**Hand-over note: picking arm for shelf stations**

I visited a warehouse operator that runs its own picking stations and has its own fitters. People there lift single items from mobile shelves all day, and the operator can't fill the shifts. It wants an autonomous six-axis picking arm on a pedestal. We expect 200 machines a year.

**Work**
- Items up to 4 kg, 60 to 160 mm thick, often touching their neighbours. Wider ones weigh up to 2 kg.
- The shelf front is 1,600 mm wide and parallel to the base. Items lie 600 to 2,000 mm above the floor, with their faces up to 1,200 mm from the base's long centreline. They must be taken square to the shelf.
- One pick and place in about 10 s, two shifts a day.
- The gripping end will strike shelves: allow for 100 N sideways.

**Site**
- Floor space 1,600 x 450 mm; mass up to 180 kg.
- Dusty indoor hall; IP54 for the arm.
- The customer's cabinet gives 48 V DC, up to 3.2 kW for seconds, 24 V, and a CAN bus with stop channels. Air is at 5 bar and stays on during a stop.
- When power fails or someone presses stop, the arm must hold its pose and keep the item.
- Tool face to ISO 9409-1-50-4-M6, as the customer has other tools.

**Upkeep**
- Fitters must be able to exchange a failed joint at the station with hand tools, from a small stock of spares. The base must open with the arm in place.

Cabinet, cameras and bins are not ours.

We have machining, sheet metal, welding, painting and assembly in house. Our usual suppliers cover castings, forgings, extrusions, plastics, rubber, springs, gears, heat treatment, plating, electronics and cable sets.

## Design

**What the shelf asks of the arm**

The hardest pick is a low outer corner: 1,200 mm out, 800 mm to one side, 600 mm high, with the tool level. The payload weighs 4 x 9.81 = 39 N. I size the joints for more than that corner: the whole arm stretched level.

**1. A travelling column rather than a longer arm**

The links are 635 and 570 mm, 1,205 in all. The last wrist axes stand 484 mm behind the suction lip, and the shoulder axis is 1,413 mm up. The column travels 750 mm between its buffers and 670 between the limit switches, so the outer corner lies only 465 mm to its side, and the links, whose far end is offset 150 mm sideways, must span 1,100 mm.

A fixed column would need 1,279 mm, which these links can't span. Longer links with a tenth in hand would be about 1,405 mm. They would add some 25 to 30 N m at the shoulder and use up its margin.

**2. Three joint sizes for six joints**

One size throughout would give the simplest stock, but three large modules at the wrist put 3 x 8.5 kg x 9.81 x 1.2 m = 300 N m on the shoulder. Six sizes would be six sets of spares. I use large for J1 and J2, medium for J3 and small for J4 to J6.

Each module has a frameless motor, a hollow strain wave gear with a crossed roller bearing, a brake, two encoder rings and a drive board. Link masses below are estimates.

| Axis | Needs | Has, rated / peak |
|---|---|---|
| Slide | 70 kg moved, and screw and rotor count as about 15 kg more; 360 N gives about 4 m/s² | 360 / 1,080 N |
| J1 | no weight; reaches full speed in about 0.4 s | 230 / 459 N m |
| J2 | about 205 N m, of which 39 N x 1.69 m = 66 is payload | 230 / 459 N m |
| J3 | about 95 N m, of which 39 N x 1.05 m = 41 is payload | 128 / 217 N m |
| J4, J5 | about 26 N m | 38 / 70 N m |
| J6 | 39 N x 0.1 m = 4 N m for an off-centre item | 38 / 70 N m |

The motor plugs limit J1 and J2: 15 A x 0.17 N m/A x 120 x 0.75 = 230 N m. The main joints turn at 150°/s and the wrist at 180°/s, both 3,000 rpm at the motor.

**3. Joints that part at a seam**

At seven couplings, hexagon screws stand in the port. The next flange passes over their heads, turns 12° and is tightened through the seam with an open spanner. Ten M5 at 6.5 kN hold 10 x 6,500 x 0.15 x 0.065 = 630 N m by friction, above the 459 N m peak. The upper arm has ordinary cap screws, reached from outside the tube.

A split acetal ring and a rubber band close each moving seam, and a foam gasket each cap.

**4. Brakes that can fall in at speed**

A sprung pin drops between the spokes of a star on the motor shaft. A rigid star would send the whole shock into the gear, so it slips between two linings. At J1 and J2 that is 2 x 0.35 x 305 N x 17 mm = 3.6 N m, or 435 at the joint: more than the load, and just below the joint's 459 N m peak. A friction of 0.37 instead of 0.35 would reach that peak, so the new brakes' slip torque must be measured before release. A picked shim sets the disc spring near the flat part of its curve.

**5. Light links, stiff column**

- Upper arm: 98 x 4 tube in 6061. At 459 N m its bored end sees 18 MPa.
- Forearm: 82 x 3 tube. If J1 pushes it sideways against an obstacle with 459 N m, it sees 36 MPa.
- End pieces are bonded and pinned. The pins set the angle while the adhesive cures, so no weld distorts the link.
- Column: 128 x 5 steel tube. The 205 N m tilts its head by 0.24 mrad, which is 0.4 mm at the cup. Stiffness decides here; the stress is under 10 MPa.

**6. A welded base with surfaces trued afterwards**

Two runners, three bulkheads and two box beams carry the rails. Welding distorts them, so the rail pads are ground in one plane and drilled after it. A 20 x 20 ball screw needs only 1,500 rpm for 500 mm/s. Its supports float on their screws and are tightened with the carriage run up to them, which saves line boring.

**7. Cup first, then fingers**

Fingers alone can't enter between touching items. A cup alone holds about 50 N sideways against 39 N, too little while moving. So a bellows cup stands 12 mm ahead of two fingers, folds by 34 and draws the item 22 mm between their pads. They open from 52 to 184 mm. At 60 N a pad, friction adds about 70 N, and with the wand level the item also lies on the lower finger.

A 100 N knock at an open finger's tip puts 345 N on one rod: 345 x 104 mm / 97 mm³ = 370 MPa. Hardened and tempered 42CrMo4 bears that, as it yields at 900 MPa in this thickness.

**Power, signals and air**

- The 12 mm arm cable bends at R100 in the drag chain, 8.3 diameters. It rises inside the column and plugs into the foot.
- A power pair, a CAN pair and a 4 mm hose run through every hollow joint. Each wire is gripped at the flange and tied at the board, so it twists only between those two points.
- All arm axes at their ratings draw 57 A and the slide 10 A: 67 x 48 = 3.2 kW.
- A latching valve keeps the vacuum on during a stop, and a sprung brake in the finger motor is there to keep the grip. The 24 V for the vacuum switch also frees that brake, so it needs no further pole in the wand's plug and falls in with the power.

**How the pieces are made**

- Housings and elbow: A356, sand cast for their cored shapes at 200 to 600 a year. Gear and front bearing seats are bored in one set-up.
- Flanges: 7075, turned and milled, because the screw washers press on narrow edges beside the slots.
- Bearing plates, adapters, foot, tool flange and wand mount: 6061, turned and milled.
- Shafts: 42CrMo4, turned, with cam and bearing seats ground together.
- Centre tubes: stainless steel, ground where the seals run.
- Brake stars and pressure washers: C45, laser cut, hardened and ground.
- Caps: ABS, moulded, drafted and parted on the slanted seam.
- Cover and plinth: laser-cut steel sheet, bent; the cover is then welded.
- Fingers: 5052 sheet, bent.
- Bought: motors, gears, bearings, encoders, solenoids, rails, ball screw, servo, bellows, cup, ejector, valve, air tank, warning labels and connectors.

**Order of assembly**

1. Weld, true and coat the frame. Fit rails, buffers, ball screw, servo and switches.
2. Slide in the gear plate with its units mounted. Set the column and carriage on the guide blocks.
3. Fit cover halves, bellows and plinth.
4. Build each joint aside. Press the brake hub and wave generator on while both shaft ends are bare, so no pressing force passes through a bearing's balls.
5. Bolt on the foot and join modules and links outward, threading wires and hose. The forearm gets its warning labels beforehand, once it is painted.
6. Close the caps, then plug in and bolt on the wand.

For service, the cover halves come off sideways with the arm standing, once the bellows are undone. A joint parts at its seams after its cap is off, its wires are undone, and the hose, which is one length from the valve, is undone at the tool flange and drawn back out of the joint. Before a hose is undone, the air is shut off and the ejector left on until the tank is empty.

**Check against the brief**

| Target | Verdict |
|---|---|
| 4 kg | Open until the brakes called for below are weighed: with the payload at the suction lip, J2 has only about a tenth in hand without them, and every 100 mm that the item's centre lies further out takes 4 N m of it |
| Shelf 1,600 wide, 1,200 out, 600 to 2,000 high | Met: 1,100 of 1,205 mm at the worst corner, with the shelf centred on the travel |
| Items 60 to 160 mm | Opening met: 52 to 184 mm. Items set back from the shelf's edge are to be tested, as the lower finger needs room beneath them |
| Wider items to 2 kg | To be tested; 20 N against about 50 N at the cup |
| 10 s a pick | To be tested |
| Two shifts a day | Not shown: the life of gears, bearings, and the wires and hose that twist is to be worked out before release |
| 100 N knock | Met by the guide rod, at 370 of 900 MPa; the rack, weakened by its teeth, is to be tested |
| 1,600 x 450 mm floor | Met by the base: 1,400 x 400. The customer's supply plug at the back has the other 50 mm; the operator must say how far it stands out |
| 180 kg | About 160 estimated, without the new joint brakes and the battery; to be weighed |
| 48 V, 3.2 kW | Open: all axes at their ratings leave no margin, and the new brakes' coils come on top. The controller must keep peak torques apart and cap the total current; that cap is to be set once the coils are known |
| IP54 | To be tested |
| Hold pose and item on a stop | Pose missed: a main motor can turn about 63° before a spoke meets the pin, which is 0.5° at the joint. J2, J3 and J4 together can let the cup sink by about 30 mm at full stretch. Friction brakes that slip at the same torque but hold at any angle must replace star and pin in all six joints; their room is to be worked out, and their weight comes off J2's margin. Item to be tested: the finger motor's brake holds 10 mN m against the racks' 2 x 100 N x 4.5 mm / 150 = 6, but how much grip is lost before it falls in isn't known. An item that only the cup holds stays up only while the air lasts |
| ISO tool face | Met: four M6 on a 50 mm circle, centrings of 63 and 31.5 mm, and a 6 mm pin |
| Joint exchange, base opening | Provided for; time to be tested |

Weak spots I accept, but for the falling item and the braked arm, which still need their remedies:
- An item wider than 184 mm and heavier than 2 kg must be taken from above.
- If the air fails, the cup lets go, and the item can fall on someone. So a 1.2 l air tank behind a non-return valve in the base feeds the ejector while the arm, warned by a pressure switch at 4.5 bar, sets the item down. Down to 3.5 bar the tank gives 1.2 l of free air, and the ejector's 0.5 mm nozzle draws about 0.2 l/s, which makes 6 s; whether the arm and the cup manage with that is to be tested. If a power cut stops the compressor too, the arm can't do that, so a label on each side of the forearm warns people from under an item that only the cup holds. The label doesn't keep the item up: the operator must say whether his air outlasts the power, and if it doesn't, a larger store of air must hold the item until someone takes it off.
- A braked arm can be forced, but at full stretch J2 takes about (435 - 139) / 1.205 = 245 N downward at the wrist, as the empty arm's weight helps, or 475 N upward, and far more near the shoulder. Someone trapped can't push that hard, so a battery-fed release must free one joint's brake at a time; the arm then sinks unless a helper bears it.
- Lining wear changes the present wrist brakes' spring force by about 15% for 0.1 mm on each lining, so they need re-shimming sooner; how fast the new brakes wear isn't known yet.

The model below still lacks the new joint brakes and the brake release. I won't release it for building until both are in and it is settled what holds an item on the cup if the air fails with the power.

design.py (build123d, millimetres) builds the pieces and their assembly, and ends with product, the parts list, where each made piece names the folder of its shop programs. Its other words: bodies: what moves as one, the first standing still; joins: how the copies of a body hold; joints: a tree, each at 0 in the pose drawn; stops: copies that meet at the end of a range; couples: gears, screws, belts and cables; cables: drawn only; order: each copy with the way it comes from, and how far; show: about six seconds of the product at work; stands: false if it is held, hung or bolted down; mounted: what a wall, door or bench holds; slings: cloth or cord fast to two bodies; carries: the load of its use; yearly: how many are made in a year; spec: the ratings, loads, sizes and flows of such a product; drives: what moves each axis; tools: tool points with their payload. Part 1 of 4:

FILE: design.py
"""Shelf-picking robot: a six-axis arm with a suction wand, on a column that slides along its base."""

from collections import defaultdict
from dataclasses import dataclass
from functools import cache
from math import cos, degrees, pi, radians, sin, sqrt, tan
from types import SimpleNamespace

from build123d import *


# ---------------------------------------------------------------- axes and pose
UPPER_ARM, FOREARM = 635, 570  # between the axes
CARRIAGE_X, HEAD_Z = 275, 1255  # where the column stands, and its top
TRAVEL = (-425, 325)  # of the column, from the middle of the base
SWING, LEAN, BEND, PITCH, YAW, ROLL = -15, 22, 103, -37, 237, 28
JOINT_LIMIT, PAYLOAD_KG = 175, 4

# ---------------------------------------------------------------- joint modules
# z runs from the output flange's face to the cap, x out through the side port. All inside the skin
LARGE = SimpleNamespace(
    name="Large", kit="Main", r=75, seam=14, port_z=100, port_x=86, rim_z=162, top=200,
    disc=7, screw=5, screw_len=16, adapter_screw_len=20, screw_r=65, keyhole=10.5, pilot_r=58,
    gear_size=32, ratio=120, gear_z=16, gear_end=61.5, gear_r=69, race_r=52, race_w=20, cup_r=41,
    gear_screw=5, gear_screw_len=50, gear_screw_r=62.5, gear_screws=12, hub_screw=8, hub_screw_len=20, hub_screw_r=42,
    stator_r=57.5, air_r=40, stator_z=78, stator_len=40, stack=25, plate_z=127, room_r=71,
    plate_screw=4, plate_screw_len=20, plate_screw_r=64.5, wire_x=65, shrink_fit=0.045, clutch_newtons=305, spring_t=0.6, spring_cone=1.05,
    phase_d=2.2, power_d=3.9, bundle_d=8.6, collar=5, rim_bead=0)
MEDIUM = SimpleNamespace(
    name="Medium", kit="Main", r=62, seam=12, port_z=80, port_x=70, rim_z=133, top=166,
    disc=5.5, screw=4, screw_len=14, adapter_screw_len=16, screw_r=53.5, keyhole=9.5, pilot_r=47.5,
    gear_size=25, ratio=120, gear_z=13, gear_end=50.5, gear_r=53.5, race_r=39, race_w=16, cup_r=31.5,
    gear_screw=4, gear_screw_len=40, gear_screw_r=48, gear_screws=10, hub_screw=6, hub_screw_len=16, hub_screw_r=30,
    stator_r=42.5, air_r=29, stator_z=63.5, stator_len=27, stack=13, plate_z=93, room_r=57.5,
    plate_screw=4, plate_screw_len=20, plate_screw_r=50.5, wire_x=52, shrink_fit=0.035, clutch_newtons=155, spring_t=0.5, spring_cone=0.9,
    phase_d=2.2, power_d=2, bundle_d=4.4, collar=4, rim_bead=0)
SMALL = SimpleNamespace(
    name="Small", kit="Wrist", r=41, seam=9, port_z=56, port_x=46.5, rim_z=93, top=123,
    disc=4, screw=3, screw_len=10, screw_r=34, keyhole=7.4, pilot_r=29,
    gear_size=17, ratio=100, gear_z=10, gear_end=38.5, gear_r=36, race_r=25, race_w=12, cup_r=21.5,
    gear_screw=3, gear_screw_len=30, gear_screw_r=32, gear_screws=8, hub_screw=4, hub_screw_len=12, hub_screw_r=19.5,
    stator_r=25, air_r=17.5, stator_z=51, stator_len=20, stack=14, plate_z=72, room_r=38,
    plate_screw=3, plate_screw_len=16, plate_screw_r=32, wire_x=34, shrink_fit=0.022, clutch_newtons=65, spring_t=0.3, spring_cone=0.6,
    phase_d=1.5, power_d=2, bundle_d=4.4, collar=0, rim_bead=7)
# The three main joints share their bearings, brake, encoders and board; so do the three wrist joints.
# plugs: the sockets and terminals on top of the drive board (x, y). lanes: where hose and wires lie in the centre tube and the port.
# leads: the sockets for the joint's own leads (radius, angle). tie: where the wires from the centre tube are tied down (x, y, height over the board).
MAIN_KIT = dict(bearing="6805", shaft_r=12.5, bearing_r=18.5, ring_split=14.4, shaft_bore_r=9.75, tube_r=9, tube_bore_r=7,
                star_r=27, spoke_w=6, clutch_r=20, encoder_r=22, pillar_r=44, top_pillar=25, cap_screw_len=8, tongue=(6, 4), board_r=50, board_flat=46,
                plugs={"plus": (0, 39), "minus": (0, -39), "tube power": (-26, 12), "port bus": (36, -25), "tube bus": (-15, -7)},
                leads={"motor": (40.5, 0), "brake": (42, 145), "encoder": (40, 230)}, phase_pitch=3.5, tie=(-19, 2, 13),
                lanes={"air": (-2, 0), "bus": (-1.4, -3.6), "plus": (2.1, 2.3), "minus": (2.1, -2.3)})
WRIST_KIT = dict(bearing="6804", shaft_r=10, bearing_r=16, ring_split=11.9, shaft_bore_r=7.5, tube_r=6.5, tube_bore_r=5,
                 star_r=18, spoke_w=4, clutch_r=14.5, encoder_r=15, pillar_r=30, top_pillar=7, cap_screw_len=6, tongue=(2, 2), board_r=35, board_flat=30,
                 plugs={"port power": (20, 17), "tube power": (-21, 10), "port bus": (20, -17.5), "tube bus": (-15, -7)},
                 leads={"motor": (24.5, 0), "brake": (28.5, 115), "encoder": (28, 240)}, phase_pitch=3.96, tie=(-6, 13, 7),
                 lanes={"air": (-1.2, 0), "bus": (-0.1, -3.3), "plus": (2.2, 1.3), "minus": (2.2, -1.3)})

SLANT = 13  # of the seam between housing and cap
SWELL, CREASE_RISE, CREASE_TILT, BLEND_R = 1, 0.45, 6, 2  # the barrel stands proud behind an arched crease
PORT_SCREWS, TWIST, CLOCK_AT, CLOCK_PLAY = 10, 12, 108, 0.1  # bayonet coupling; the angle of its set screw, and its play in the notch
WASHERS = {3: (7, 0.5), 4: (9, 0.8), 5: (10, 1)}  # across and thick, under the coupling screws
SPIGOT_WALL, PILOT_PLAY, CLOSE_PLAY, GLUE_GAP, PRESS = 2.5, 0.05, 0.02, 0.025, 0.022  # on the radius
RIB_W, CHANNEL_W, GROOVE_W = 3.5, 13.5, 5.5
BEARING_W, BEARING_LIP, SPRING_ROOM, PLATE_T, NOTCH_R = 7, 1.5, 1, 10, 8
CLIP_T, CLIP_W, CLIP_LAND, CLIP_BITE, CLIP_PLAY = 1.2, 2.6, 1.5, 0.6, 0.03  # spiral retaining rings and their grooves
TUBE_SEAT, TUBE_FLANGE_T, TUBE_STEP, HUB_PILOT_H = 4.5, 2, 0.5, 2
SEAL_W, CORD, CORD_GROOVE = 3, 1.5, (1.2, 2)  # the gear's lip seal and O-ring; the groove's depth and width
BUSH_WALL, BUSH_SHANK, BUSH_HEAD, TIE_POST_D, TIE_W, TIE_T = 0.6, 6, 3, 6, 3.6, 1
HOSE_D, BUS_D, HOSE_BEND = 4, 2, 13
STAR_LIFT, STAR_T, STAR_SPOKES, CLUTCH_FLANGE_T, LINING_T, WASHER_T, CLUTCH_FLAT = 0.5, 2, 4, 1.5, 0.8, 1, 0.6
CLUTCH_ROOM, SPRING_LEFT = 1.6, 0.2  # for disc spring and shim; the shim is picked so that the spring stands so far from flat
ENCODER_T, ENCODER_HUB_L, ENCODER_HUB_WALL, ENCODER_GAP, READER_CHIP_T = 3, 6, 3.5, 1.5, 0.6
READER_PILLAR, BOARD_PILLAR, TOOL_PILLAR, PILLAR_STUD, BOARD_T = 15, 25, 7, 5, 1.6
PILLAR_ANGLES, READER_ANGLES, PLATE_SCREW_ANGLES, BRAKE_AT, READ_AT = (60, 180, 300), (75, 195, 285), (90, 210, 330), 135, 240
SOLENOID_W, SOLENOID_CORNER_R, SOLENOID_PLAY, SOLENOID_EAR, SOLENOID_EAR_T = 16, 2.5, 0.1, 11.5, 2  # a cube round its pin, sunk in the bearing plate
BRAKE_PIN_R, BRAKE_PIN_L, BRAKE_PIN_OUT, BRAKE_PIN_Z, BRAKE_GAP, BRAKE_STROKE = 3, 12, 1.5, 4, 0.5, 2.5
SOLENOID_SUNK = SOLENOID_W / 2 - BRAKE_PIN_Z
HEAT_BLOCK, HEAT_BLOCK_R, HEAT_BLOCK_AT, HEAT_PAD_T, HEAT_PAD_ROOM = (12, 24), 39, 32, 1.25, 1  # under the main boards' power stage
TERMINAL_DEPTH, TERMINAL_PITCH, TERMINAL_MOUTH, STUD_H = 7.6, 3.5, 3.5, 8  # side-entry screw terminals, 9.2 high; terminals for ring lugs
MOTOR_PLUG_H, SIGNAL_PLUG_H = 17, 7  # socket and plug together
CAP_WALL, CAP_DRAFT, GASKET_T, GASKET_GAP = 2.5, 1, 4, 2.7
CAP_RIB_W, CAP_RIB_DRAFT, CAP_PLAY = 1.5, 0.6, 0.15
CAP_RIB_ANGLES = [a for a in range(20, 360, 20) if a not in PILLAR_ANGLES and abs(a - BRAKE_AT) > 10]
BAND_ROOM, RING_T, STRETCH, TRIM_BAND_W = 2.5, 1, 0.5, 6

for s, kit in ((LARGE, MAIN_KIT), (MEDIUM, MAIN_KIT), (SMALL, WRIST_KIT)):
    vars(s).update(kit)
    s.barrel_r, s.disc_r, s.spigot_h = s.r + SWELL, s.r - BAND_ROOM, s.screw + 3
    s.rim_low, s.rim_high = (s.rim_z + way * s.barrel_r * tan(radians(SLANT)) for way in (-1, 1))
    s.bearing_z = s.gear_end + CLIP_LAND + CLIP_T
    s.lip_z = s.bearing_z + BEARING_W
    s.web_end = s.lip_z + BEARING_LIP
    s.back, s.clutch_z = s.plate_z + PLATE_T, s.plate_z + BEARING_W
    s.cam_z, s.cam_end = s.gear_end - 1 - s.gear_r // 5, s.gear_end - 1
    s.shaft_z, s.cord_z = s.cam_z + SEAL_W + 0.5, s.gear_z + s.race_w - 4
    s.seat_r, s.shoulder_r, s.sleeve_r = s.shaft_r - 0.5, s.shaft_r + 1.5, s.ring_split - 0.4
    s.rotor_z = s.stator_z + (s.stator_len - s.stack) / 2
    s.lining_z = s.back + STAR_LIFT + CLUTCH_FLANGE_T
    s.star_z = s.lining_z + LINING_T
    s.washer_z = s.star_z + STAR_T + LINING_T
    s.clip_z = s.washer_z + WASHER_T + CLUTCH_ROOM
    s.shim_t = round(CLUTCH_ROOM - s.spring_t - SPRING_LEFT, 2)
    s.reader_z, s.reader_pillar_r = s.back + READER_PILLAR, s.star_r + 5.5
    s.motor_ring_z, s.output_ring_z = s.reader_z - ENCODER_GAP - ENCODER_T, s.reader_z + BOARD_T + ENCODER_GAP
    s.hub_len, s.flat_len = s.motor_ring_z - s.clutch_z, s.motor_ring_z - s.star_z - STAR_T
    s.board_z, s.board_hole_r = s.back + BOARD_PILLAR, s.tube_r
    s.boss_z = s.board_z + BOARD_T + s.top_pillar
    s.tube_end, s.tube_neck_r = s.board_z - 0.5, s.tube_r - TUBE_STEP
    s.hub_pilot_r = s.tube_r + 7
    s.engaged = s.screw_len - s.disc - WASHERS[s.screw][1]

# ---------------------------------------------------------------- links
FOOT_R, FOOT_H, FOOT_RIM, FOOT_BOLT_R, FOOT_POCKET_D, FOOT_SEAT = 95, 58, 12, 84, 15, 14
SOCKET_AZIMUTH, SOCKET_Z, SOCKET_FACE, SOCKET_SPOT_D = 56, 30, 78, 28  # on the far side of the foot
UPPER_TUBE_R, UPPER_TUBE_WALL, FORE_TUBE_WALL, PLUG_LEN, PLUG_WALL = 49, 4, 3, 25, 4
BOND_GAP, TUBE_SKIM, LINK_PIN_D, LINK_PIN_L = 0.1, 0.3, 4, 8  # the tubes' ends are bored, bonded and pinned
DROP_R = 110  # the arm cable runs down so far from the column's axis, inside the upper arm's sweep
SHOULDER_FLARE, ELBOW_FLARE = 44, 28  # heights of the upper arm's adapters
UPPER_SPAN = UPPER_ARM - LARGE.port_x - MEDIUM.port_x
ELBOW_X, ELBOW_Z, ELBOW_END_R, ELBOW_BORE_R, ELBOW_SCREW_R = 84, 58, 51, 37, 45.5
# Sections of the elbow, each from its point inside the bend to its point outside (x, z).
ELBOW_SKIN = [((62, 0), (-62, 0)), ((62.2, 2.5), (-59.5, 26)), ((63, 4.5), (-48, 57)), ((65, 6), (-24, 86)),
              ((68, 6.8), (12, 104)), ((74, 7), (50, 108.7)), ((ELBOW_X, ELBOW_Z - ELBOW_END_R), (ELBOW_X, ELBOW_Z + ELBOW_END_R))]
ELBOW_WALLS = (19, 18, 14, 9, 8, 12, 16)  # in those sections
FORE_RING_T, FORE_COLLAR_T = 8, 2
FORE_SPAN = FOREARM - ELBOW_X - SMALL.port_x

# ---------------------------------------------------------------- tool
TOOL_BODY, TOOL_FACE, TOOL_FLOOR, TOOL_BOARD_R, TOOL_BOARD_HOLE_R, TOOL_PILLAR_R = 32, 38, 20, 25.5, 5, 20.5
TOOL_SEAM_Z, TOOL_SEAM_W, TOOL_SEAM_DEPTH = 9, 0.7, 0.4  # the seam round the flange is a turned groove
NOSE_R, NOSE_RECESS_R, NOSE_BOLT_R = 31.5, 15.75, 25  # ISO 9409-1-50-4-M6
NOSE_RECESS_FLOOR, FACE_SOCKET_X, AIR_UNION_X = 24.5, -8.5, 2.5  # socket and air union lie under the 6 that the standard leaves to a tool's spigot
SOCKET_REACH, SOCKET_H, WAND_PLUG_L = 4.5, 7, 28
UNION_H, BARB_L, BARB_R, UNION_BORE_R = 2.5, 5, 1.6, 0.9  # the air union's collar and hexagon, and its barbs for a hose of 4 x 2.5
MOUNT_H, WAND_R, WAND_WALL, WAND_GRIP, HUB_GRIP = 30, 19, 2, 20, 14
WAND_SPIGOT_R = WAND_R - WAND_WALL - 0.15
HUB_AT, HUB_W, HUB_D, HUB_L = 250, 40, 40, 76
RACK_Y, RACK_Z, GUIDE_Z, ROD_D, ROD_END = 9, 16, 56, 10, 86
PINION_R, GRIP_MOTOR_R, GRIP_MOTOR_L, ROD_BUSH_D, ROD_BUSH_L, ROD_BUSH_SUNK = 4.5, 8, 108, 12, 10, 0.3
AIR_X, FRONT_AIR_X, AIR_MEET, STEM_SPIGOT_R, STEM_GRIP, STEM_R, STEM_L = 12.25, 10.5, 32, 12.75, 8, 14, 46
# The cup meets the item 12 ahead of the finger tips, and holds 100 N at -0.6 bar. As its bellows fold, it draws the item 22 in between the pads, which open to 184.
# With the wand level, a 4 kg item lies on the lower finger, and the pads' friction (70 N) adds to the cup's (50 N).
# A wider item is drawn against the open tips; if it weighs over 2 kg, it is taken from above and hangs on the cup.
CUP_L, CUP_R, CUP_FOLDS, CUP_THREAD, CUP_PITCH = 56, 25, 9, 13.157, 1.337  # G1/4
JAW_X, JAW_T, JAW_W, JAW_BEND_R, JAW_ANGLE, JAW_CORNER_R, FINGER_X = 60, 4.76, 42, 6, 60, 3, 30
JAW_FROM, JAW_KNEE, FINGER_TIP, JAW_CLOSE, ROD_HEAD_R, ROD_HEAD_T, ROD_PASS_D = 4, 86, 166, 2, 6.5, 2, 14
ROD_CLIP_T, ROD_CLIP_R, ROD_CLIP_BITE = 1, 7, 0.3
TIP_W, TIP_FLARE, FINGER_PAD_L, FINGER_PAD_T = 80, 24, 24, 2
ROD_R, ROD_L = ROD_D / 2 - 0.025, JAW_X + ROD_END
JAW_OPEN = ROD_END - ROD_HEAD_T - HUB_W / 2
ROD_CLIP_AT = JAW_X - HUB_W / 2 - JAW_CLOSE - ROD_CLIP_T  # from the finger; the ring meets the hub before the pads meet the cup

# ---------------------------------------------------------------- base
BASE_L, BASE_W, BASE_H, CORNER_R, OPENING_L, OPENING_W = 1400, 400, 415, 35, 1275, 345
PLINTH_H, PLINTH_INSET, PLINTH_LIFT, PLINTH_SCREW_Z, SHEET_T = 135, 10, 3, 70, 1.52
LIP_H, LEDGE_W, SILL_T, SILL_SCREW_Y = 82, 14, 3.04, 152
COLUMN_R, COLUMN_WALL, HEAD_T, HEAD_BORE_R, GLAND_Z = 64, 5, 12.3, 35, 1120
COLUMN_PLUG_T, COLUMN_BOLT_R, CABLE_HOLE_R = 25, 44, 30
DECK_Z, DECK_T, DECK_L, DECK_W = 330, 19, 270, 336  # the carriage
BELLOWS_TOP, PLEATS, PLEAT_SIDE, BELLOWS_TAB, BELLOWS_END_T, BELLOWS_SCREW_Y = 388, 17, 32, 14, 2, 120
# All under the cover
RUNNER_L, RUNNER_W, RUNNER_T, RUNNER_Y, ANCHOR_X = 1300, 60, 12, 150, (-585, -130, 625)
BULKHEAD_T, IDLE_X, MIDDLE_X, MOTOR_X, TONGUE_W = 9.53, -630, -55, 435, 150
BEAM_L, BEAM_W, BEAM_WALL, PAD_L, PAD_W, PAD_T = 1280, 50, 4, 1280, 25, 12
RAIL_Y, RAIL_W, RAIL_H, RAIL_PITCH, RAIL_SCREWS, GUIDE_H = 120, 20, 17.5, 60, 18, 30  # size 20 profile rail
BLOCK_X, BLOCK_L, BLOCK_W, BLOCK_HOLES = 90, 78, 44, (36, 32)
BUFFER_R, BUFFER_L, BUFFER_STUD, BUFFER_Z, POST_L, POST_H, POST_BOLTS_X = 10, 22, 8, 38, 35, 50, (17.5, 29)
SCREW_Z, SCREW_R, SCREW_LEAD, NUT_X, NUT_BRACKET_L, NUT_BRACKET_W = 265, 10, 20, -90, 40, 64
MOTOR_BRACKET_L, SERVO_W, SERVO_L, SERVO_SHAFT_L, SERVO_BOLT_R = 63, 60, 148, 30, 35
# Flange supports FF15 and FK15: pilot, bolt circle, flange and its flats; then each one's flange, pilot, counterbore and screw, by length.
SUPPORT_D, SUPPORT_BOLT_R, SUPPORT_FLANGE_D, SUPPORT_FLATS, SUPPORT_SINK_D = 40, 25, 63, 52, 9.5
SUPPORTS = {"Floating": (9, 8, 5.5, 12), "Fixed": (15, 17, 6, 16)}
CHAIN_Y, CHAIN_W, CHAIN_H, CHAIN_FIXED_X, CHAIN_MOVING_X, CHAIN_LOOP_X = 58, 36, 22, -115, -65, -155
CHAIN_R, CHAIN_DROP, CHAIN_END_T, SPACER_W = 100, 25, 3, 40  # it bends the arm cable at 8.3 diameters; its moving end hangs on a spacer
ARM_CABLE_D, ARM_CABLE_BEND, CABLE_LANE, HOSE_LANE = 12, 48, 3.5, -7  # the bend where the cable lies still; the lanes across the chain
CLAMP_X, CLAMP_L, CLAMP_SCREW_Y, HOLE_BUSH_WALL, HOLE_BUSH_LIP = 23, 12, 14, 1.5, 2
CHAIN_TOP = DECK_Z - DECK_T - CHAIN_DROP
TROUGH_Z = CHAIN_TOP - CHAIN_H - 2 * CHAIN_R
GEAR_PLATE_L, GEAR_PLATE_T, INLET_X, INLET_D, AIR_INLET_X, AIR_INLET_D = 420, 4.76, 60, 24, 130, 12
RAIL_Z = DECK_Z - DECK_T - GUIDE_H
BEAM_Z = RAIL_Z - PAD_T - BEAM_W
STOPS_X = (TRAVEL[0] - DECK_L / 2, TRAVEL[1] + DECK_L / 2)  # where the carriage meets the buffers
RAIL_X, RAIL_L = sum(TRAVEL) / 2, RAIL_PITCH * (RAIL_SCREWS - 1) + 40
BRAKING_WAY = 40  # the limit switches trip so far before the buffers; the servo stops within 12
SWITCH_X = (STOPS_X[0] + BRAKING_WAY, STOPS_X[1] - BRAKING_WAY)
BULKHEADS_X = (IDLE_X, MIDDLE_X, MOTOR_X)
GEAR_PLATE_X = (MIDDLE_X + MOTOR_X) / 2

THREAD_PITCH = {2.5: 0.45, 3: 0.5, 4: 0.7, 5: 0.8, 6: 1, 8: 1.25, 10: 1.5}
CLEARANCE = {2.5: 2.9, 3: 3.4, 4: 4.5, 5: 5.5, 6: 6.6, 8: 9, 10: 11}
COUNTERBORE = {3: 6.5, 4: 8, 5: 10, 6: 11, 8: 15, 10: 18}
CAP_HEAD = {2.5: (4.5, 2), 3: (5.5, 2.5), 4: (7, 3), 5: (8.5, 4), 6: (10, 5), 8: (13, 6), 10: (16, 8)}  # head, key
HEX_HEAD = {3: (5.5, 2), 4: (7, 2.8), 5: (8, 3.5)}  # across flats, height
UP = (Align.CENTER, Align.CENTER, Align.MIN)
DOWN = (Align.CENTER, Align.CENTER, Align.MAX)
FLIP = Rot(180, 0, 0)


# ================================================================ sketches and features
def outline(*corners):
    """A face through corners (u, v). A third number breaks the corner: a chamfer, or, if negative, a radius."""
    with BuildSketch() as sketch:
        with BuildLine():
            points, cuts = [Vector(*c[:2]) for c in corners], []
            for k, corner in enumerate(corners):
                here, size = points[k], corner[2] if len(corner) > 2 else 0
                back, on = (points[k - 1] - here).normalized(), (points[(k + 1) % len(points)] - here).normalized()
                half = radians(back.get_angle(on)) / 2
                leg = size if size >= 0 else -size / tan(half)
                cuts.append((here + back * leg, here + on * leg))
                if size > 0:
                    Line(*cuts[-1])
                elif size < 0:
                    ThreePointArc(cuts[-1][0], here + (back + on).normalized() * (size - size / sin(half)), cuts[-1][1])
            for (_, a), (b, _) in zip(cuts, cuts[1:] + cuts[:1]):
                if (b - a).length > 1e-6:
                    Line(a, b)
        make_face()
    face = sketch.face()
    return face if face.normal_at().Z > 0 else -face


def section(*corners):
    """Half the section of a round piece, from corners (radius, z)."""
    return Plane.XZ * outline(*corners)


def ring(r_in, r_out, z0, z1, edge=0):
    return section((r_in, z0, edge), (r_out, z0, edge), (r_out, z1, edge), (r_in, z1, edge))


def polar(r, angles, z=0, down=False):
    """Places on a circle, with z out of the face that they lie in."""
    return [Rot(0, 0, a) * Pos(r, 0, z) * (FLIP if down else Pos()) for a in angles]


def evenly(count, first=None):
    return [(180 / count if first is None else first) + 360 * k / count for k in range(count)]


def grid(xs, ys, z, down=False):
    return [Pos(x, y, z) * (FLIP if down else Pos()) for x in xs for y in ys]


def either(half, middle=0):
    return (middle - half, middle + half)


def facing(point, out, x=None):
    return Plane(origin=point, x_dir=x, z_dir=out).location


@dataclass
class Holes:
    """Like holes. Each goes in along -z of its place; a tapped hole's depth is that of its full thread."""
    places: list
    d: float
    depth: float
    kind: str = "drill"
    through: bool = False
    sink: tuple = None
    pitch: float = None

    @property
    def core_d(self):
        return round(self.d - self.pitch + 0.001, 2 if self.d < 3 else 1)

    @property
    def core_depth(self):
        return self.depth + 2 * self.pitch * (not self.through)


def tapped(places, d, depth, through=False, pitch=None):
    return Holes(places, d, depth, "tap", through, pitch=pitch or THREAD_PITCH[d])


def clear(places, d, depth, sunk=0):
    return Holes(places, CLEARANCE[d], depth, through=True, sink=(COUNTERBORE[d], sunk) if sunk else None)


def drill(*groups):
    """Cuts holes into the piece that is being built."""
    for holes in groups:
        with Locations(*holes.places):
            Cylinder(holes.d / 2, holes.depth, align=DOWN, mode=Mode.SUBTRACT)
            if holes.kind == "tap" and not holes.through:
                Cylinder(holes.core_d / 2, holes.core_depth, align=DOWN, mode=Mode.SUBTRACT)
            if holes.sink:
                Cylinder(holes.sink[0] / 2, holes.sink[1], align=DOWN, mode=Mode.SUBTRACT)


def around(r, angles, z):
    """Places on a cylinder, with z out of it."""
    return [Rot(0, 0, a) * facing((r, 0, z), (1, 0, 0)) for a in angles]


def turned(half_section, *holes):
    with BuildPart() as piece:
        revolve(half_section, Axis.Z)
        drill(*holes)
    return piece.part


def sunk(places, depth):
    return [p * Pos(0, 0, -depth) for p in places]


def thread_depth(d, engaged):
    return round(engaged + 1.6 * THREAD_PITCH[d], 1)


# ================================================================ standard parts
# Every screw of arm, wand and slide goes in with medium-strength threadlocker, but for those of the caps, which have a dry nylon patch, as the liquid cracks ABS
def make_cap_screw(d, length):
    head, key = CAP_HEAD[d]
    with BuildPart() as screw:
        revolve(section((0, -length), (d / 2, -length, d / 8), (d / 2, 0), (head / 2, 0), (head / 2, d, d / 10), (0, d)), Axis.Z)
        with BuildSketch(Plane.XY.offset(d)):
            RegularPolygon(key / 2, 6, major_radius=False)
        extrude(amount=-0.55 * d, mode=Mode.SUBTRACT)
    return screw.part


def make_hex_screw(d, length):
    """With its captive washer, whose underside is z = 0."""
    (flats, height), (washer_d, washer_t) = HEX_HEAD[d], WASHERS[d]
    with BuildPart() as screw:
        with BuildSketch(Plane.XY.offset(washer_t)):
            RegularPolygon(flats / 2, 6, major_radius=False)
        extrude(amount=height)
        Cylinder(washer_d / 2, washer_t, align=UP)
        Cylinder(d / 2, length - washer_t, align=DOWN)
    return screw.part


def make_button_screw(d, length):
    with BuildPart() as screw:
        revolve(section((0, -length), (d / 2, -length), (d / 2, 0), (0.95 * d, 0), (0.95 * d, 0.55 * d, -0.45 * d), (0, 0.55 * d)), Axis.Z)
        with BuildSketch(Plane.XY.offset(0.55 * d)):
            RegularPolygon(0.3 * d, 6, major_radius=False)
        extrude(amount=-0.35 * d, mode=Mode.SUBTRACT)
    return screw.part


def make_set_screw(d, length):
    with BuildPart() as screw:
        revolve(section((0, -length), (d / 2, -length, d / 8), (d / 2, 0), (0, 0)), Axis.Z)
        with BuildSketch():
            RegularPolygon(d / 4, 6, major_radius=False)
        extrude(amount=-0.6 * d, mode=Mode.SUBTRACT)
    return screw.part


def make_thin_nut(d):
    with BuildPart() as nut:
        with BuildSketch():
            RegularPolygon(0.75 * d, 6, major_radius=False)
            Circle(d / 2, mode=Mode.SUBTRACT)
        extrude(amount=d / 2)
    return nut.part


def make_dowel(d, length):
    return turned(section((0, 0), (d / 2, 0, d / 10), (d / 2, length, d / 10), (0, length)))


def pillar_thread(length):
    return min(length - 2, 7)


def make_pillar(length):
    with BuildPart() as pillar:
        with BuildSketch():
            RegularPolygon(2.5, 6, major_radius=False)
        extrude(amount=length)
        Cylinder(1.5, PILLAR_STUD, align=DOWN)
        with Locations((0, 0, length)):
            Cylinder(1.5, pillar_thread(length), align=DOWN, mode=Mode.SUBTRACT)
    return pillar.part


# ================================================================ the coupling between modules
# A port's frame lies in its face, with z toward the flange that it takes.
def port_frame(s):
    return facing((s.port_x, 0, s.port_z), (1, 0, 0), (0, 0, 1))


def port_screws(s, frame=Pos()):
    return tapped([frame * p for p in polar(s.screw_r, evenly(PORT_SCREWS))], s.screw, thread_depth(s.screw, s.engaged))


def clock_place(s, r):
    """On the axis of the set screw that clocks a spigot in its port."""
    return Rot(0, 0, CLOCK_AT) * facing((r, 0, -s.screw / 2 - 2), (1, 0, 0))


def clock_hole(s, frame=Pos(), extra=0):
    return tapped([frame * clock_place(s, s.r + extra)], s.screw, s.r + extra - s.pilot_r + 0.5, through=True)


def spigot_corners(s):
    """From the bore's side of the spigot, over its end, to the mating face."""
    r = s.pilot_r - PILOT_PLAY
    return [(r - SPIGOT_WALL, -s.spigot_h), (r, -s.spigot_h, 0.5), (r, 0)]


def clock_notch(s):
    with BuildSketch(Plane.XY.offset(-s.spigot_h)) as notch:
        with Locations(*polar(s.pilot_r - 1.25, [CLOCK_AT])):
            Rectangle(4, s.screw + CLOCK_PLAY)
    return notch.sketch


def keyhole_slots(s):
    with BuildSketch() as slots:
        for angle in evenly(PORT_SCREWS):
            SlotArc(Edge.make_circle(s.screw_r, start_angle=angle, end_angle=angle + TWIST), CLEARANCE[s.screw])
    return slots.sketch


def keyhole_eyes(s):
    return Holes(polar(s.screw_r, evenly(PORT_SCREWS, 180 / PORT_SCREWS + TWIST), down=True), s.keyhole, s.disc, through=True)


def seam_ring_arc(s):
    return 360 - round(degrees(2 / s.disc_r), 1)


def seam_ring(s):
    """A split sliding ring that bridges the gap over the coupling screws."""
    with BuildPart() as piece:
        revolve(ring(s.disc_r, s.disc_r + RING_T, 0.2, s.seam - 0.6), Axis.Z, seam_ring_arc(s))
    return piece.part


def band_sizes(s, trim=False):
    """Inner and outer radius, and width, of the rubber band over a moving seam, or the narrow one at a fixed seam."""
    return s.disc_r + RING_T - STRETCH, s.r, TRIM_BAND_W if trim else s.seam - 0.6


def band(s, trim=False):
    r_in, r_out, width = band_sizes(s, trim)
    return turned(ring(r_in, r_out, 0, width))


# ================================================================ pieces of a joint module
def slant_plane(s, lift=0):
    return Plane(Location((0, 0, s.rim_z + lift), (0, -SLANT, 0)))


def rim_bead(s):
    with BuildPart() as bead:
        Cylinder(s.barrel_r + SWELL, s.rim_high + 2, rotation=(0, 0, 180), align=UP)
        split(bisect_by=slant_plane(s, -s.rim_bead), keep=Keep.TOP)
    return bead.part


@cache
def housing_skin(name):
    """The T-shaped outside, before the rim is cut on the slant. The main joints have a collar at the nose, the wrist joints a bead along the rim."""
    s = SIZES[name]
    reach = s.r + 8
    arch = outline((-reach, -reach), (reach, -reach), (reach, CREASE_RISE * reach), (0, 0), (-reach, CREASE_RISE * reach))
    with BuildPart() as nose_relief:
        start = s.seam + s.collar
        revolve(section((s.r, start), (s.r + 3, start - 3), (s.r + 3, s.port_z), (s.r, s.port_z)), Axis.Z)
        extrude(Pos(0, 0, s.seam + s.r // 15) * Rot(0, CREASE_TILT, 0) * Plane.YZ.location * arch, amount=reach, both=True, mode=Mode.INTERSECT)
    with BuildPart() as skin:
        with Locations((0, 0, s.seam)):
            Cylinder(s.barrel_r, s.rim_high + 2 - s.seam, rotation=(0, 0, 180), align=UP)
        with Locations(port_frame(s)):
            Cylinder(s.r, s.port_x, align=DOWN)
        fillet(skin.edges().filter_by(GeomType.BSPLINE), BLEND_R)
        add(nose_relief.part, mode=Mode.SUBTRACT)
        if s.rim_bead:
            add(rim_bead(s))
    return skin.part


def port_pockets(s):
    """The cast pockets between the port's ribs, down to the barrel."""
    hub_r = round(0.35 * s.r)
    with BuildPart() as pockets:
        with BuildSketch(Plane(port_frame(s))) as between_ribs:
            Circle(s.pilot_r - 2)
            Circle(hub_r, mode=Mode.SUBTRACT)
            with Locations(*polar(s.pilot_r / 2, evenly(PORT_SCREWS)[1:-1])):
                Rectangle(s.pilot_r, RIB_W, mode=Mode.SUBTRACT)
            fillet(between_ribs.vertices(), BLEND_R)
            Circle(hub_r - RIB_W)
        extrude(amount=-s.port_x + 5)
        Cylinder(s.barrel_r, s.top, rotation=(0, 0, 180), align=UP, mode=Mode.SUBTRACT)
    return pockets.part


def gear_side_bore(s, groove=True):
    """Gear seat, and the seat and lip of the rotor's fixed bearing: one set-up bores them all."""
    r, (z0, z1) = s.bearing_r, clip_groove(s)
    clip = [(r, z0), (r + CLIP_BITE, z0), (r + CLIP_BITE, z1), (r, z1)] * groove
    return [(s.gear_r + CLOSE_PLAY, s.seam, 0.5), (s.gear_r + CLOSE_PLAY, s.gear_end), (r, s.gear_end, 0.3), *clip, (r, s.lip_z), (r - 2, s.lip_z), (r - 2, s.web_end)]


def clip_groove(s):
    return s.bearing_z - CLIP_T - CLIP_PLAY, s.bearing_z + 2 * CLIP_PLAY


def motor_side_bore(s):
    """The stator's seat, and the room behind it. The stator is dropped into the housing at 150 C, and stays tight to 100 C."""
    seat = s.stator_r - s.shrink_fit
    return [(s.stator_r - 1.5, s.web_end), (s.stator_r - 1.5, s.stator_z), (seat, s.stator_z), (seat, s.plate_z, 0.5), (s.room_r, s.plate_z), (s.room_r, s.rim_high + 2)]


def wire_channel(s):
    """From the middle of the port to the window behind the motor: start, end and depth."""
    return 0, min(s.plate_z + 10 - s.port_z, s.pilot_r - 10), s.port_x - s.wire_x + 4


def gear_seat_holes(s):
    engaged = s.gear_screw_len - (s.gear_end - s.gear_z - s.gear_screw - 0.3)
    return tapped(polar(s.gear_screw_r, evenly(s.gear_screws), s.gear_end, down=True), s.gear_screw, thread_depth(s.gear_screw, engaged))


def plate_seat_holes(s):
    return tapped(polar(s.plate_screw_r, PLATE_SCREW_ANGLES, s.plate_z), s.plate_screw, thread_depth(s.plate_screw, s.plate_screw_len - PLATE_T))


def housing(s):
    start, end, depth = wire_channel(s)
    with BuildPart() as piece:
        add(housing_skin(s.name))
        add(port_pockets(s), mode=Mode.SUBTRACT)
        bore = [(0, s.seam - 1), (s.barrel_r, s.seam - 1), (s.barrel_r, s.seam), *gear_side_bore(s), *motor_side_bore(s), (0, s.rim_high + 2)]
        revolve(section(*bore), Axis.Z, mode=Mode.SUBTRACT)
        split(bisect_by=slant_plane(s), keep=Keep.BOTTOM)
        with BuildSketch(Plane(port_frame(s))):
            Circle(s.pilot_r)
            Circle(s.pilot_r - GROOVE_W, mode=Mode.SUBTRACT)
        extrude(amount=-s.spigot_h - 0.3, mode=Mode.SUBTRACT)
        with BuildSketch(Plane(port_frame(s))):
            SlotCenterPoint(((start + end) / 2, 0), (end, 0), CHANNEL_W)
        extrude(amount=-depth, mode=Mode.SUBTRACT)
        drill(port_screws(s, port_frame(s)), clock_hole(s, port_frame(s)), gear_seat_holes(s), plate_seat_holes(s))
    return piece.part


def cap_radius(s, z):
    return s.barrel_r - (z - s.rim_low) * tan(radians(CAP_DRAFT))


def cap_cone(s, inset, top, edge):
    return section((0, s.rim_low - 3), (cap_radius(s, s.rim_low - 3) - inset, s.rim_low - 3), (cap_radius(s, top) - inset, top, -edge), (0, top))


@cache
def cap_skin(name):
    """The cap's outside, with its rim bead, ribbed face and screw wells, running on below the seam."""
    s = SIZES[name]
    edge, pitch = round(s.r / 7), round(s.r / 15)
    with BuildPart() as bead:
        revolve(cap_cone(s, -1, s.top, 0), Axis.Z)
        split(bisect_by=slant_plane(s, edge), keep=Keep.BOTTOM)
    with BuildPart() as skin:
        revolve(cap_cone(s, 0, s.top, edge), Axis.Z)
        add(bead.part)
        field_r = cap_radius(s, s.top) - edge - 2
        with BuildSketch(Plane.XY.offset(s.top)):
            with GridLocations(pitch + 1, 0, int(2 * (field_r - 2) / (pitch + 1)), 1):
                Rectangle((pitch + 1) / 2, 2 * s.r)
            Circle(field_r, mode=Mode.INTERSECT)
            with Locations(*polar(s.pillar_r, PILLAR_ANGLES)):
                Circle(5.5, mode=Mode.SUBTRACT)
        extrude(amount=-0.5, mode=Mode.SUBTRACT)
        with Locations(*polar(s.pillar_r, PILLAR_ANGLES, s.boss_z + CAP_WALL)):
            Cone(3.2, 3.4, s.top - s.boss_z - CAP_WALL, align=UP, mode=Mode.SUBTRACT)
    return skin.part


@cache
def cap_room(name):
    s = SIZES[name]
    with BuildPart() as room:
        revolve(cap_cone(s, CAP_WALL, s.top - CAP_WALL, round(s.r / 7) - CAP_WALL), Axis.Z)
        with Locations(*polar(s.pillar_r, PILLAR_ANGLES, s.boss_z)):
            Cone(4.8, 5, s.top - s.boss_z, align=UP, mode=Mode.SUBTRACT)
    return room.part


def cap_rib(s, angle):
    """A rib down the wall. It ends in a tongue that enters the housing's bore, so that a knock on the cap goes into the housing."""
    (depth, length), slope, top = s.tongue, tan(radians(CAP_RIB_DRAFT)), s.top - CAP_WALL / 2
    rim = s.rim_z + s.room_r * cos(radians(angle)) * tan(radians(SLANT))
    r, tip, shoulder = s.room_r - CAP_PLAY, rim - length, rim + GASKET_GAP + 1
    lean = (top - tip) * slope
    side = section((r - depth, tip), (r - 0.6, tip), (r - 0.05, tip + 1), (r, shoulder), (s.barrel_r, shoulder), (s.barrel_r, top), (r - depth - lean, top))
    across = outline((-CAP_RIB_W / 2, tip), (CAP_RIB_W / 2, tip), (CAP_RIB_W / 2 + lean, top), (-CAP_RIB_W / 2 - lean, top))
    with BuildPart() as rib:
        extrude(side, amount=3, both=True)
        extrude(Plane.YZ * across, amount=s.barrel_r + 1, mode=Mode.INTERSECT)
        revolve(section((0, tip - 1), (cap_radius(s, tip - 1) - 1.5, tip - 1), (cap_radius(s, top) - 1.5, top, -round(s.r / 7)), (0, top)), Axis.Z, mode=Mode.INTERSECT)
    return Rot(0, 0, angle) * rib.part


@cache
def cap_ribs(name):
    return [cap_rib(SIZES[name], angle) for angle in CAP_RIB_ANGLES]


def cap_holes(s):
    return clear(polar(s.pillar_r, PILLAR_ANGLES, s.boss_z + CAP_WALL), 3, CAP_WALL)


def cap(s):
    with BuildPart() as piece:
        add(cap_skin(s.name))
        add(cap_room(s.name), mode=Mode.SUBTRACT)
        split(bisect_by=slant_plane(s, GASKET_GAP), keep=Keep.TOP)
        add(cap_ribs(s.name))
        drill(cap_holes(s))
    return piece.part


def gasket_outline(s):
    stretch, r_out, r_in = 1 / cos(radians(SLANT)), s.barrel_r - 0.3, s.barrel_r - 4
    with BuildSketch() as sketch:
        Ellipse(r_out * stretch, r_out)
        Ellipse(r_in * stretch, r_in, mode=Mode.SUBTRACT)
    return sketch.face()


def gasket(s):
    """Closed-cell foam, drawn free in the middle of its gap; the cap squeezes it by a third."""
    with BuildPart() as piece:
        extrude(gasket_outline(s), amount=GASKET_T)
    return piece.part


def flange_section(s):
    spigot, bore, pilot = spigot_corners(s), s.tube_r + 0.1, s.hub_pilot_r - CLOSE_PLAY
    return section(*spigot, (s.disc_r, 0, 0.3), (s.disc_r, s.disc), (s.race_r - 0.5, s.disc), (s.race_r - 0.5, s.gear_z), (pilot, s.gear_z),
                   (pilot, s.gear_z + HUB_PILOT_H, 0.3), (bore, s.gear_z + HUB_PILOT_H), (bore, TUBE_SEAT, 0.3),
                   (s.tube_r + 6, TUBE_SEAT), (s.tube_r + 6, 0, 0.3), (spigot[0][0], 0))


def hub_holes(s):
    return clear(polar(s.hub_screw_r, evenly(8), down=True), s.hub_screw, s.gear_z, s.hub_screw + 0.4)


def tube_screw_places(s, z):
    return polar(s.tube_r + 3.3, evenly(4, 0), z, down=True)


def tube_seat_holes(s):
    return tapped(tube_screw_places(s, TUBE_SEAT), 2.5, s.gear_z + HUB_PILOT_H - TUBE_SEAT, through=True)


def flange(s):
    with BuildPart() as piece:
        revolve(flange_section(s), Axis.Z)
        extrude(keyhole_slots(s), amount=s.disc, mode=Mode.SUBTRACT)
        extrude(clock_notch(s), amount=s.spigot_h - 1, mode=Mode.SUBTRACT)
        drill(keyhole_eyes(s), hub_holes(s), tube_seat_holes(s))
    return piece.part


def centre_tube_section(s, stock=0):
    """Ground for the seals, with a shoulder for the output encoder's ring."""
    face, rim, r = TUBE_SEAT - TUBE_FLANGE_T, s.tube_r + 6 - CLOSE_PLAY, s.tube_r + stock
    return section((s.tube_bore_r, face, 0.3), (rim, face), (rim, TUBE_SEAT, 0.3), (r, TUBE_SEAT), (r, s.output_ring_z, 0.2), (s.tube_neck_r, s.output_ring_z),
                   (s.tube_neck_r, s.tube_end, 0.3), (s.tube_bore_r, s.tube_end, 0.3))


def centre_tube_holes(s):
    return clear(tube_screw_places(s, TUBE_SEAT - TUBE_FLANGE_T), 2.5, TUBE_FLANGE_T)


def centre_tube(s):
    return turned(centre_tube_section(s), centre_tube_holes(s))


def shaft_section(s, stock=0):
    """Cam seat, bearing, rotor seat and collar, bearing, and the seat for the encoder, knurled under the brake hub. Cam and bearing seats are ground."""
    seat, journal, collar_z = s.seat_r + PRESS, s.shaft_r + 0.005 + stock, s.rotor_z + s.stack
    (front, _), (_, rear), end = *shaft_journals(s), s.motor_ring_z + ENCODER_T
    return section((s.shaft_bore_r, s.shaft_z), (seat + stock, s.shaft_z, 0.4), (seat + stock, front), (journal, front, 0.25), (journal, s.lip_z),
                   (s.shoulder_r, s.lip_z, 0.3), (s.shoulder_r, collar_z), (s.shoulder_r + 2, collar_z), (s.shoulder_r + 2, collar_z + 2),
                   (s.shoulder_r, collar_z + 2), (s.shoulder_r, s.plate_z), (journal, s.plate_z), (journal, rear, 0.25),
                   (seat, rear), (seat, end, 0.4), (s.shaft_bore_r, end))


def shaft_journals(s):
    return (s.bearing_z + 0.5, s.lip_z), (s.plate_z, s.clutch_z - 0.5)


def shaft(s):
    return turned(shaft_section(s))


def plate_section(s):
    seat, rim, floor = s.bearing_r + 0.01, s.room_r - PILOT_PLAY, BEARING_W + SPRING_ROOM
    return section((seat, 0, 0.5), (rim, 0, 0.5), (rim, PLATE_T, 0.3), (s.bearing_r - 2.5, PLATE_T), (s.bearing_r - 2.5, floor), (seat, floor))


def solenoid_place(s):
    return Rot(0, 0, BRAKE_AT) * Pos(s.star_r + BRAKE_GAP + BRAKE_PIN_OUT + SOLENOID_W / 2, 0, 0)


def solenoid_outline(play=0):
    with BuildSketch() as sketch:
        RectangleRounded(SOLENOID_W + 2 * play, SOLENOID_W + 2 * play, SOLENOID_CORNER_R + play)
    return sketch.face()


def solenoid_pocket(s):
    """Its walls take the blow of the star on the pin."""
    return solenoid_place(s) * Pos(0, 0, PLATE_T) * solenoid_outline(SOLENOID_PLAY)


def solenoid_screw_places(z):
    return [Pos(0, way * SOLENOID_EAR, z) for way in (-1, 1)]


def heat_block_places(s):
    return polar(HEAT_BLOCK_R, either(HEAT_BLOCK_AT)) if s.kit == "Main" else []


def heat_screw_places(z):
    return grid([0], either(HEAT_BLOCK[1] / 2 - 4.5), z)


def plate_holes(s):
    """Its own screws; then the threads for the board's and the reader's pillars, the solenoid and the heat blocks."""
    places = [*polar(s.pillar_r, PILLAR_ANGLES, PLATE_T), *polar(s.reader_pillar_r, READER_ANGLES, PLATE_T), *(solenoid_place(s) * p for p in solenoid_screw_places(PLATE_T)),
              *(block * p for block in heat_block_places(s) for p in heat_screw_places(PLATE_T))]
    return [clear(polar(s.plate_screw_r, PLATE_SCREW_ANGLES, PLATE_T), s.plate_screw, PLATE_T), tapped(places, 3, thread_depth(3, PILLAR_STUD))]


def plate_notch_x(s):
    """Centre of the round end of the notch for the wires."""
    return s.stator_r - 4 + NOTCH_R


def bearing_plate(s):
    with BuildPart() as piece:
        revolve(plate_section(s), Axis.Z)
        with BuildSketch():
            SlotCenterPoint((s.r, 0), (plate_notch_x(s), 0), 2 * NOTCH_R)
        extrude(amount=PLATE_T, mode=Mode.SUBTRACT)
        extrude(solenoid_pocket(s), amount=-SOLENOID_SUNK - SOLENOID_PLAY, mode=Mode.SUBTRACT)
        drill(*plate_holes(s))
    return piece.part


# The brake's star slips between two linings, so that the pin may fall in at full speed and a braked joint can be forced by hand.
# With a friction of 0.35 it slips at 3.6, 1.85 and 0.6 N m: 435, 220 and 60 N m at the joint, about the gear's peak torque and 1.6 to 1.9 times the rated.
# The disc spring works on the flat of its curve: 0.1 of wear on each lining changes its force by 3% (the wrist's by 15%), and a thicker shim takes up more.
def hub_groove(s):
    return s.clip_z - s.clutch_z - 2 * CLIP_PLAY, s.clip_z - s.clutch_z + CLIP_T + CLIP_PLAY


def brake_hub_section(s, groove=True):
    """It stands on the rear bearing's inner ring, and the motor encoder's ring stands on it."""
    r, face, (z0, z1) = s.sleeve_r, s.lining_z - s.clutch_z, hub_groove(s)
    clip = [(r, z0), (r - CLIP_BITE, z0), (r - CLIP_BITE, z1), (r, z1)] * groove
    return section((s.seat_r, 0, 0.3), (r, 0), (r, face - CLUTCH_FLANGE_T), (s.clutch_r, face - CLUTCH_FLANGE_T), (s.clutch_r, face), (r, face), *clip, (r, s.hub_len, 0.3), (s.seat_r, s.hub_len))


def brake_hub(s):
    """Two flats drive the pressure washer."""
    with BuildPart() as piece:
        revolve(brake_hub_section(s), Axis.Z)
        with Locations(*polar(s.sleeve_r - CLUTCH_FLAT, (0, 180), s.hub_len - s.flat_len)):
            Box(2, s.sleeve_r, s.flat_len, align=(Align.MIN, Align.CENTER, Align.MIN), mode=Mode.SUBTRACT)
    return piece.part

def star_outline(s):
    """Narrow spokes: at 3,000 rpm a gap stays open to the pin for over 3 ms, and the pin needs 2.3."""
    with BuildSketch() as sketch:
        with PolarLocations(s.star_r / 2, STAR_SPOKES, BRAKE_AT + 180 / STAR_SPOKES):
            Rectangle(s.star_r, s.spoke_w)
        Circle(s.star_r, mode=Mode.INTERSECT)
        Circle(s.clutch_r)
        fillet([v for v in sketch.vertices() if abs(Vector(v).length - s.clutch_r) < 0.01], 0.5)
        Circle(s.sleeve_r + 0.1, mode=Mode.SUBTRACT)
    return sketch.face()


def pressure_washer_outline(s):
    with BuildSketch() as bore:
        Circle(s.sleeve_r + 0.1)
        Rectangle(2 * (s.sleeve_r - CLUTCH_FLAT + 0.1), 2 * s.clutch_r, mode=Mode.INTERSECT)
    with BuildSketch() as sketch:
        Circle(s.clutch_r)
        add(bore.sketch, mode=Mode.SUBTRACT)
    return sketch.face()


def flat_piece(face, thickness):
    with BuildPart() as piece:
        extrude(face, amount=thickness, dir=(0, 0, 1))
    return piece.part


HEAT_BLOCK_H = BOARD_PILLAR - HEAT_PAD_ROOM


def heat_block_holes():
    return clear(heat_screw_places(HEAT_BLOCK_H), 3, HEAT_BLOCK_H, 4)


def make_heat_block():
    """Leads the power stage's heat from the board into the bearing plate and the housing."""
    with BuildPart() as piece:
        Box(*HEAT_BLOCK, HEAT_BLOCK_H, align=UP)
        drill(heat_block_holes())
    return piece.part


def board_outline(s):
    with BuildSketch() as sketch:
        Circle(s.board_r)
        with Locations((s.board_flat + s.r / 2, 0)):
            Rectangle(s.r, 2 * s.r, mode=Mode.SUBTRACT)
        Circle(s.board_hole_r, mode=Mode.SUBTRACT)
    return sketch.face()


def board(s):
    with BuildPart() as piece:
        extrude(board_outline(s), amount=BOARD_T)
        drill(Holes([*polar(s.pillar_r, PILLAR_ANGLES, BOARD_T), Pos(*s.tie[:2], BOARD_T)], 3.2, BOARD_T, through=True))
    return piece.part


# ---------------------------------------------------------------- bought parts of a module
def race_corners(s, r, way):
    middle, half = s.gear_z + s.race_w / 2, s.race_w / 5
    return [(r, s.gear_z), (r, middle - half), (r + way * half, middle), (r, middle + half), (r, s.gear_z + s.race_w)]


def gear_screw_holes(s):
    holes = clear(polar(s.gear_screw_r, evenly(s.gear_screws), s.gear_z, down=True), s.gear_screw, s.gear_end - s.gear_z)
    holes.sink = (CAP_HEAD[s.gear_screw][0] + 0.5, s.gear_screw + 0.3)
    return holes


def output_threads(s):
    return tapped(polar(s.hub_screw_r, evenly(8), s.gear_z, down=True), s.hub_screw, s.race_w - 4)


def output_bearing_outer(s):
    return turned(section(*race_corners(s, s.race_r + 0.05, 1), (s.gear_r, s.gear_z + s.race_w), (s.gear_r, s.gear_z)), gear_screw_holes(s))


def output_bearing_inner(s):
    """The inner ring, with the O-ring's groove in its bore. The rollers are drawn as a ridge on it"""
    bore, floor, pilot_end = s.tube_r + 0.1, s.tube_r + CORD_GROOVE[0], s.gear_z + HUB_PILOT_H + 0.5
    z0, z1 = either(CORD_GROOVE[1] / 2, s.cord_z)
    return turned(section(*race_corners(s, s.race_r, 1), (bore, s.gear_z + s.race_w), (bore, z1), (floor, z1), (floor, z0), (bore, z0), (bore, pilot_end, 0.3),
                          (s.hub_pilot_r, pilot_end), (s.hub_pilot_r, s.gear_z)), output_threads(s))


def circular_spline(s):
    start, teeth = s.gear_z + s.race_w, s.cup_r + 0.1
    return turned(section((s.race_r + 1, start), (s.gear_r, start), (s.gear_r, s.gear_end, 0.5), (teeth, s.gear_end), (teeth, s.cam_z), (s.race_r + 1, s.cam_z)), gear_screw_holes(s))


def flexspline(s):
    start, bore, boss = s.gear_z + s.race_w, s.tube_r + 1, s.cup_r * 0.65
    return turned(section((bore, start), (boss, start), (boss, start + 1), (s.cup_r, start + 1, -1.5), (s.cup_r, s.cam_end), (s.cup_r - 0.7, s.cam_end),
                          (s.cup_r - 0.7, start + 1.7, -0.8), (boss, start + 1.7), (boss, start + 3.5), (bore, start + 3.5)))


def puller_threads(s):
    return tapped(polar(s.seat_r + 4, (0, 180), s.cam_z, down=True), 3, 5)


def wave_generator(s):
    """Its hub clamps the fixed bearing's inner ring, and its bore takes the lip seal ahead of the shaft."""
    rim = s.cup_r - 0.8
    return turned(section((s.seat_r, s.cam_z), (rim - 4, s.cam_z), (rim - 4, s.cam_z + 1), (rim - 1.5, s.cam_z + 1), (rim - 1.5, s.cam_z), (rim, s.cam_z), (rim, s.cam_end),
                          (rim - 1.5, s.cam_end), (rim - 1.5, s.cam_end - 1), (rim - 4, s.cam_end - 1), (rim - 4, s.cam_end), (s.sleeve_r, s.cam_end),
                          (s.sleeve_r, s.bearing_z), (s.seat_r, s.bearing_z)), puller_threads(s))


def lip_seal(s):
    """Keeps the gear's grease out of the hollow shaft. Its lip runs on the centre tube."""
    case, lip = s.seat_r + 0.02, s.tube_r - 0.15
    return turned(section((case, 0), (case, SEAL_W), (s.tube_r + 0.6, SEAL_W), (lip, 0.8), (s.tube_r + 0.6, 0.3), (s.tube_r + 1.4, SEAL_W - 1), (case - 0.8, SEAL_W - 1), (case - 0.8, 0)))


def o_ring(s):
    with BuildPart() as piece:
        Torus(s.tube_r + CORD / 2, CORD / 2)
    return piece.part


def wire_bush(s):
    """Lines the far mouth of the centre tube, and the hole in the board."""
    bore, shank = s.tube_bore_r - BUSH_WALL, s.tube_bore_r + 0.02
    return turned(section((bore, -BUSH_SHANK), (shank, -BUSH_SHANK, 0.3), (shank, 0), (s.tube_neck_r, 0), (s.tube_neck_r, BUSH_HEAD), (bore, BUSH_HEAD, -1.2)))


def wire_grip(s):
    """A slit plug in the centre tube's front mouth, drawn as squeezed. It holds each wire fast to the flange, so that no twist goes on to the next board."""
    shank, sizes = s.tube_bore_r + 0.1, {"air": HOSE_D, "bus": BUS_D, "plus": s.power_d, "minus": s.power_d}
    holes = [Holes([Pos(*s.lanes[lane], BUSH_HEAD)], d, BUSH_HEAD + BUSH_SHANK, through=True) for lane, d in sizes.items()]
    return turned(section((0, -BUSH_SHANK), (shank, -BUSH_SHANK, 0.3), (shank, 0), (s.tube_neck_r, 0), (s.tube_neck_r, BUSH_HEAD, 0.5), (0, BUSH_HEAD)), *holes)


def tie_thread():
    return tapped([FLIP], 3, 4.2, through=True)


def wire_tie(s):
    """A cable tie on a post that is screwed to the board. It takes the twist of the wires from the centre tube, ahead of their terminals."""
    height = s.tie[2]
    with BuildPart() as piece:
        Cylinder(TIE_POST_D / 2, height - s.bundle_d / 2, align=UP)
        with BuildSketch(Plane.YZ):
            with Locations((0, height)):
                Circle(s.bundle_d / 2 + TIE_T)
                Circle(s.bundle_d / 2 + 0.05, mode=Mode.SUBTRACT)
        extrude(amount=TIE_W / 2, both=True)
        drill(tie_thread())
    return piece.part


def bore_clip(s):
    return turned(ring(s.bearing_r + CLIP_BITE - CLIP_W, s.bearing_r + CLIP_BITE, 0, CLIP_T))


def hub_clip(s):
    return turned(ring(s.sleeve_r - CLIP_BITE, s.sleeve_r - CLIP_BITE + CLIP_W, 0, CLIP_T))


def lining(s):
    return turned(ring(s.sleeve_r + 0.1, s.clutch_r, 0, LINING_T))


def clutch_spring(s):
    """A disc spring, drawn 0.3 higher than its room; free, it is higher still"""
    rise, r_in, r_out = SPRING_LEFT + 0.3, s.sleeve_r + 0.15, s.clutch_r - 0.2
    return turned(section((r_in, rise), (r_out, 0), (r_out, s.spring_t), (r_in, rise + s.spring_t)))


def clutch_shim(s):
    return turned(ring(s.sleeve_r + 0.1, s.sleeve_r + CLIP_W, 0, s.shim_t))


def make_heat_pad():
    with BuildPart() as piece:
        Box(*HEAT_BLOCK, HEAT_PAD_T, align=UP)
    return piece.part


def stator(s):
    """A sleeve round the stack, with the end windings inside it."""
    z0, z1, a, b = s.stator_z, s.stator_z + s.stator_len, s.rotor_z, s.rotor_z + s.stack
    return turned(section((s.stator_r, z0, 0.3), (s.stator_r, z1), (s.air_r + 1, z1, -1.5), (s.air_r + 1, b), (s.air_r, b), (s.air_r, a), (s.air_r + 1, a), (s.air_r + 1, z0, -1.5)))


def rotor(s):
    with BuildPart() as piece:
        revolve(ring(s.shoulder_r + GLUE_GAP, s.air_r - 0.5, s.rotor_z, s.rotor_z + s.stack), Axis.Z)
        with Locations(*polar(s.air_r, evenly(10), s.rotor_z)):
            Box(4, 1, s.stack, align=UP, mode=Mode.SUBTRACT)
    return piece.part


def ball_track(r):
    middle = BEARING_W / 2
    return [(r, 0), (r, middle - 1.5), (r + 1, middle), (r, middle + 1.5), (r, BEARING_W)]


def bearing_inner(s):
    """The balls are drawn as a ridge on the inner ring"""
    return turned(section((s.shaft_r, 0), *ball_track(s.ring_split), (s.shaft_r, BEARING_W)))


def bearing_outer(s):
    return turned(section(*ball_track(s.ring_split + 0.05), (s.bearing_r, BEARING_W, 0.3), (s.bearing_r, 0, 0.3)))


def wave_spring(s):
    """It clings in the bearing seat. Its waves are drawn flat, 0.3 higher than its room"""
    return turned(ring(s.bearing_r - 2, s.bearing_r + 0.03, 0, SPRING_ROOM + 0.3))


BRAKE_NOSE = facing((-SOLENOID_W / 2, 0, BRAKE_PIN_Z), (-1, 0, 0))


def make_brake_pin():
    """Drawn pulled back by the coil. Without power, the unit's own spring puts it between two spokes of the star."""
    return turned(section((0, BRAKE_PIN_OUT - BRAKE_PIN_L), (BRAKE_PIN_R, BRAKE_PIN_OUT - BRAKE_PIN_L), (BRAKE_PIN_R, BRAKE_PIN_OUT, 0.4), (0, BRAKE_PIN_OUT)))
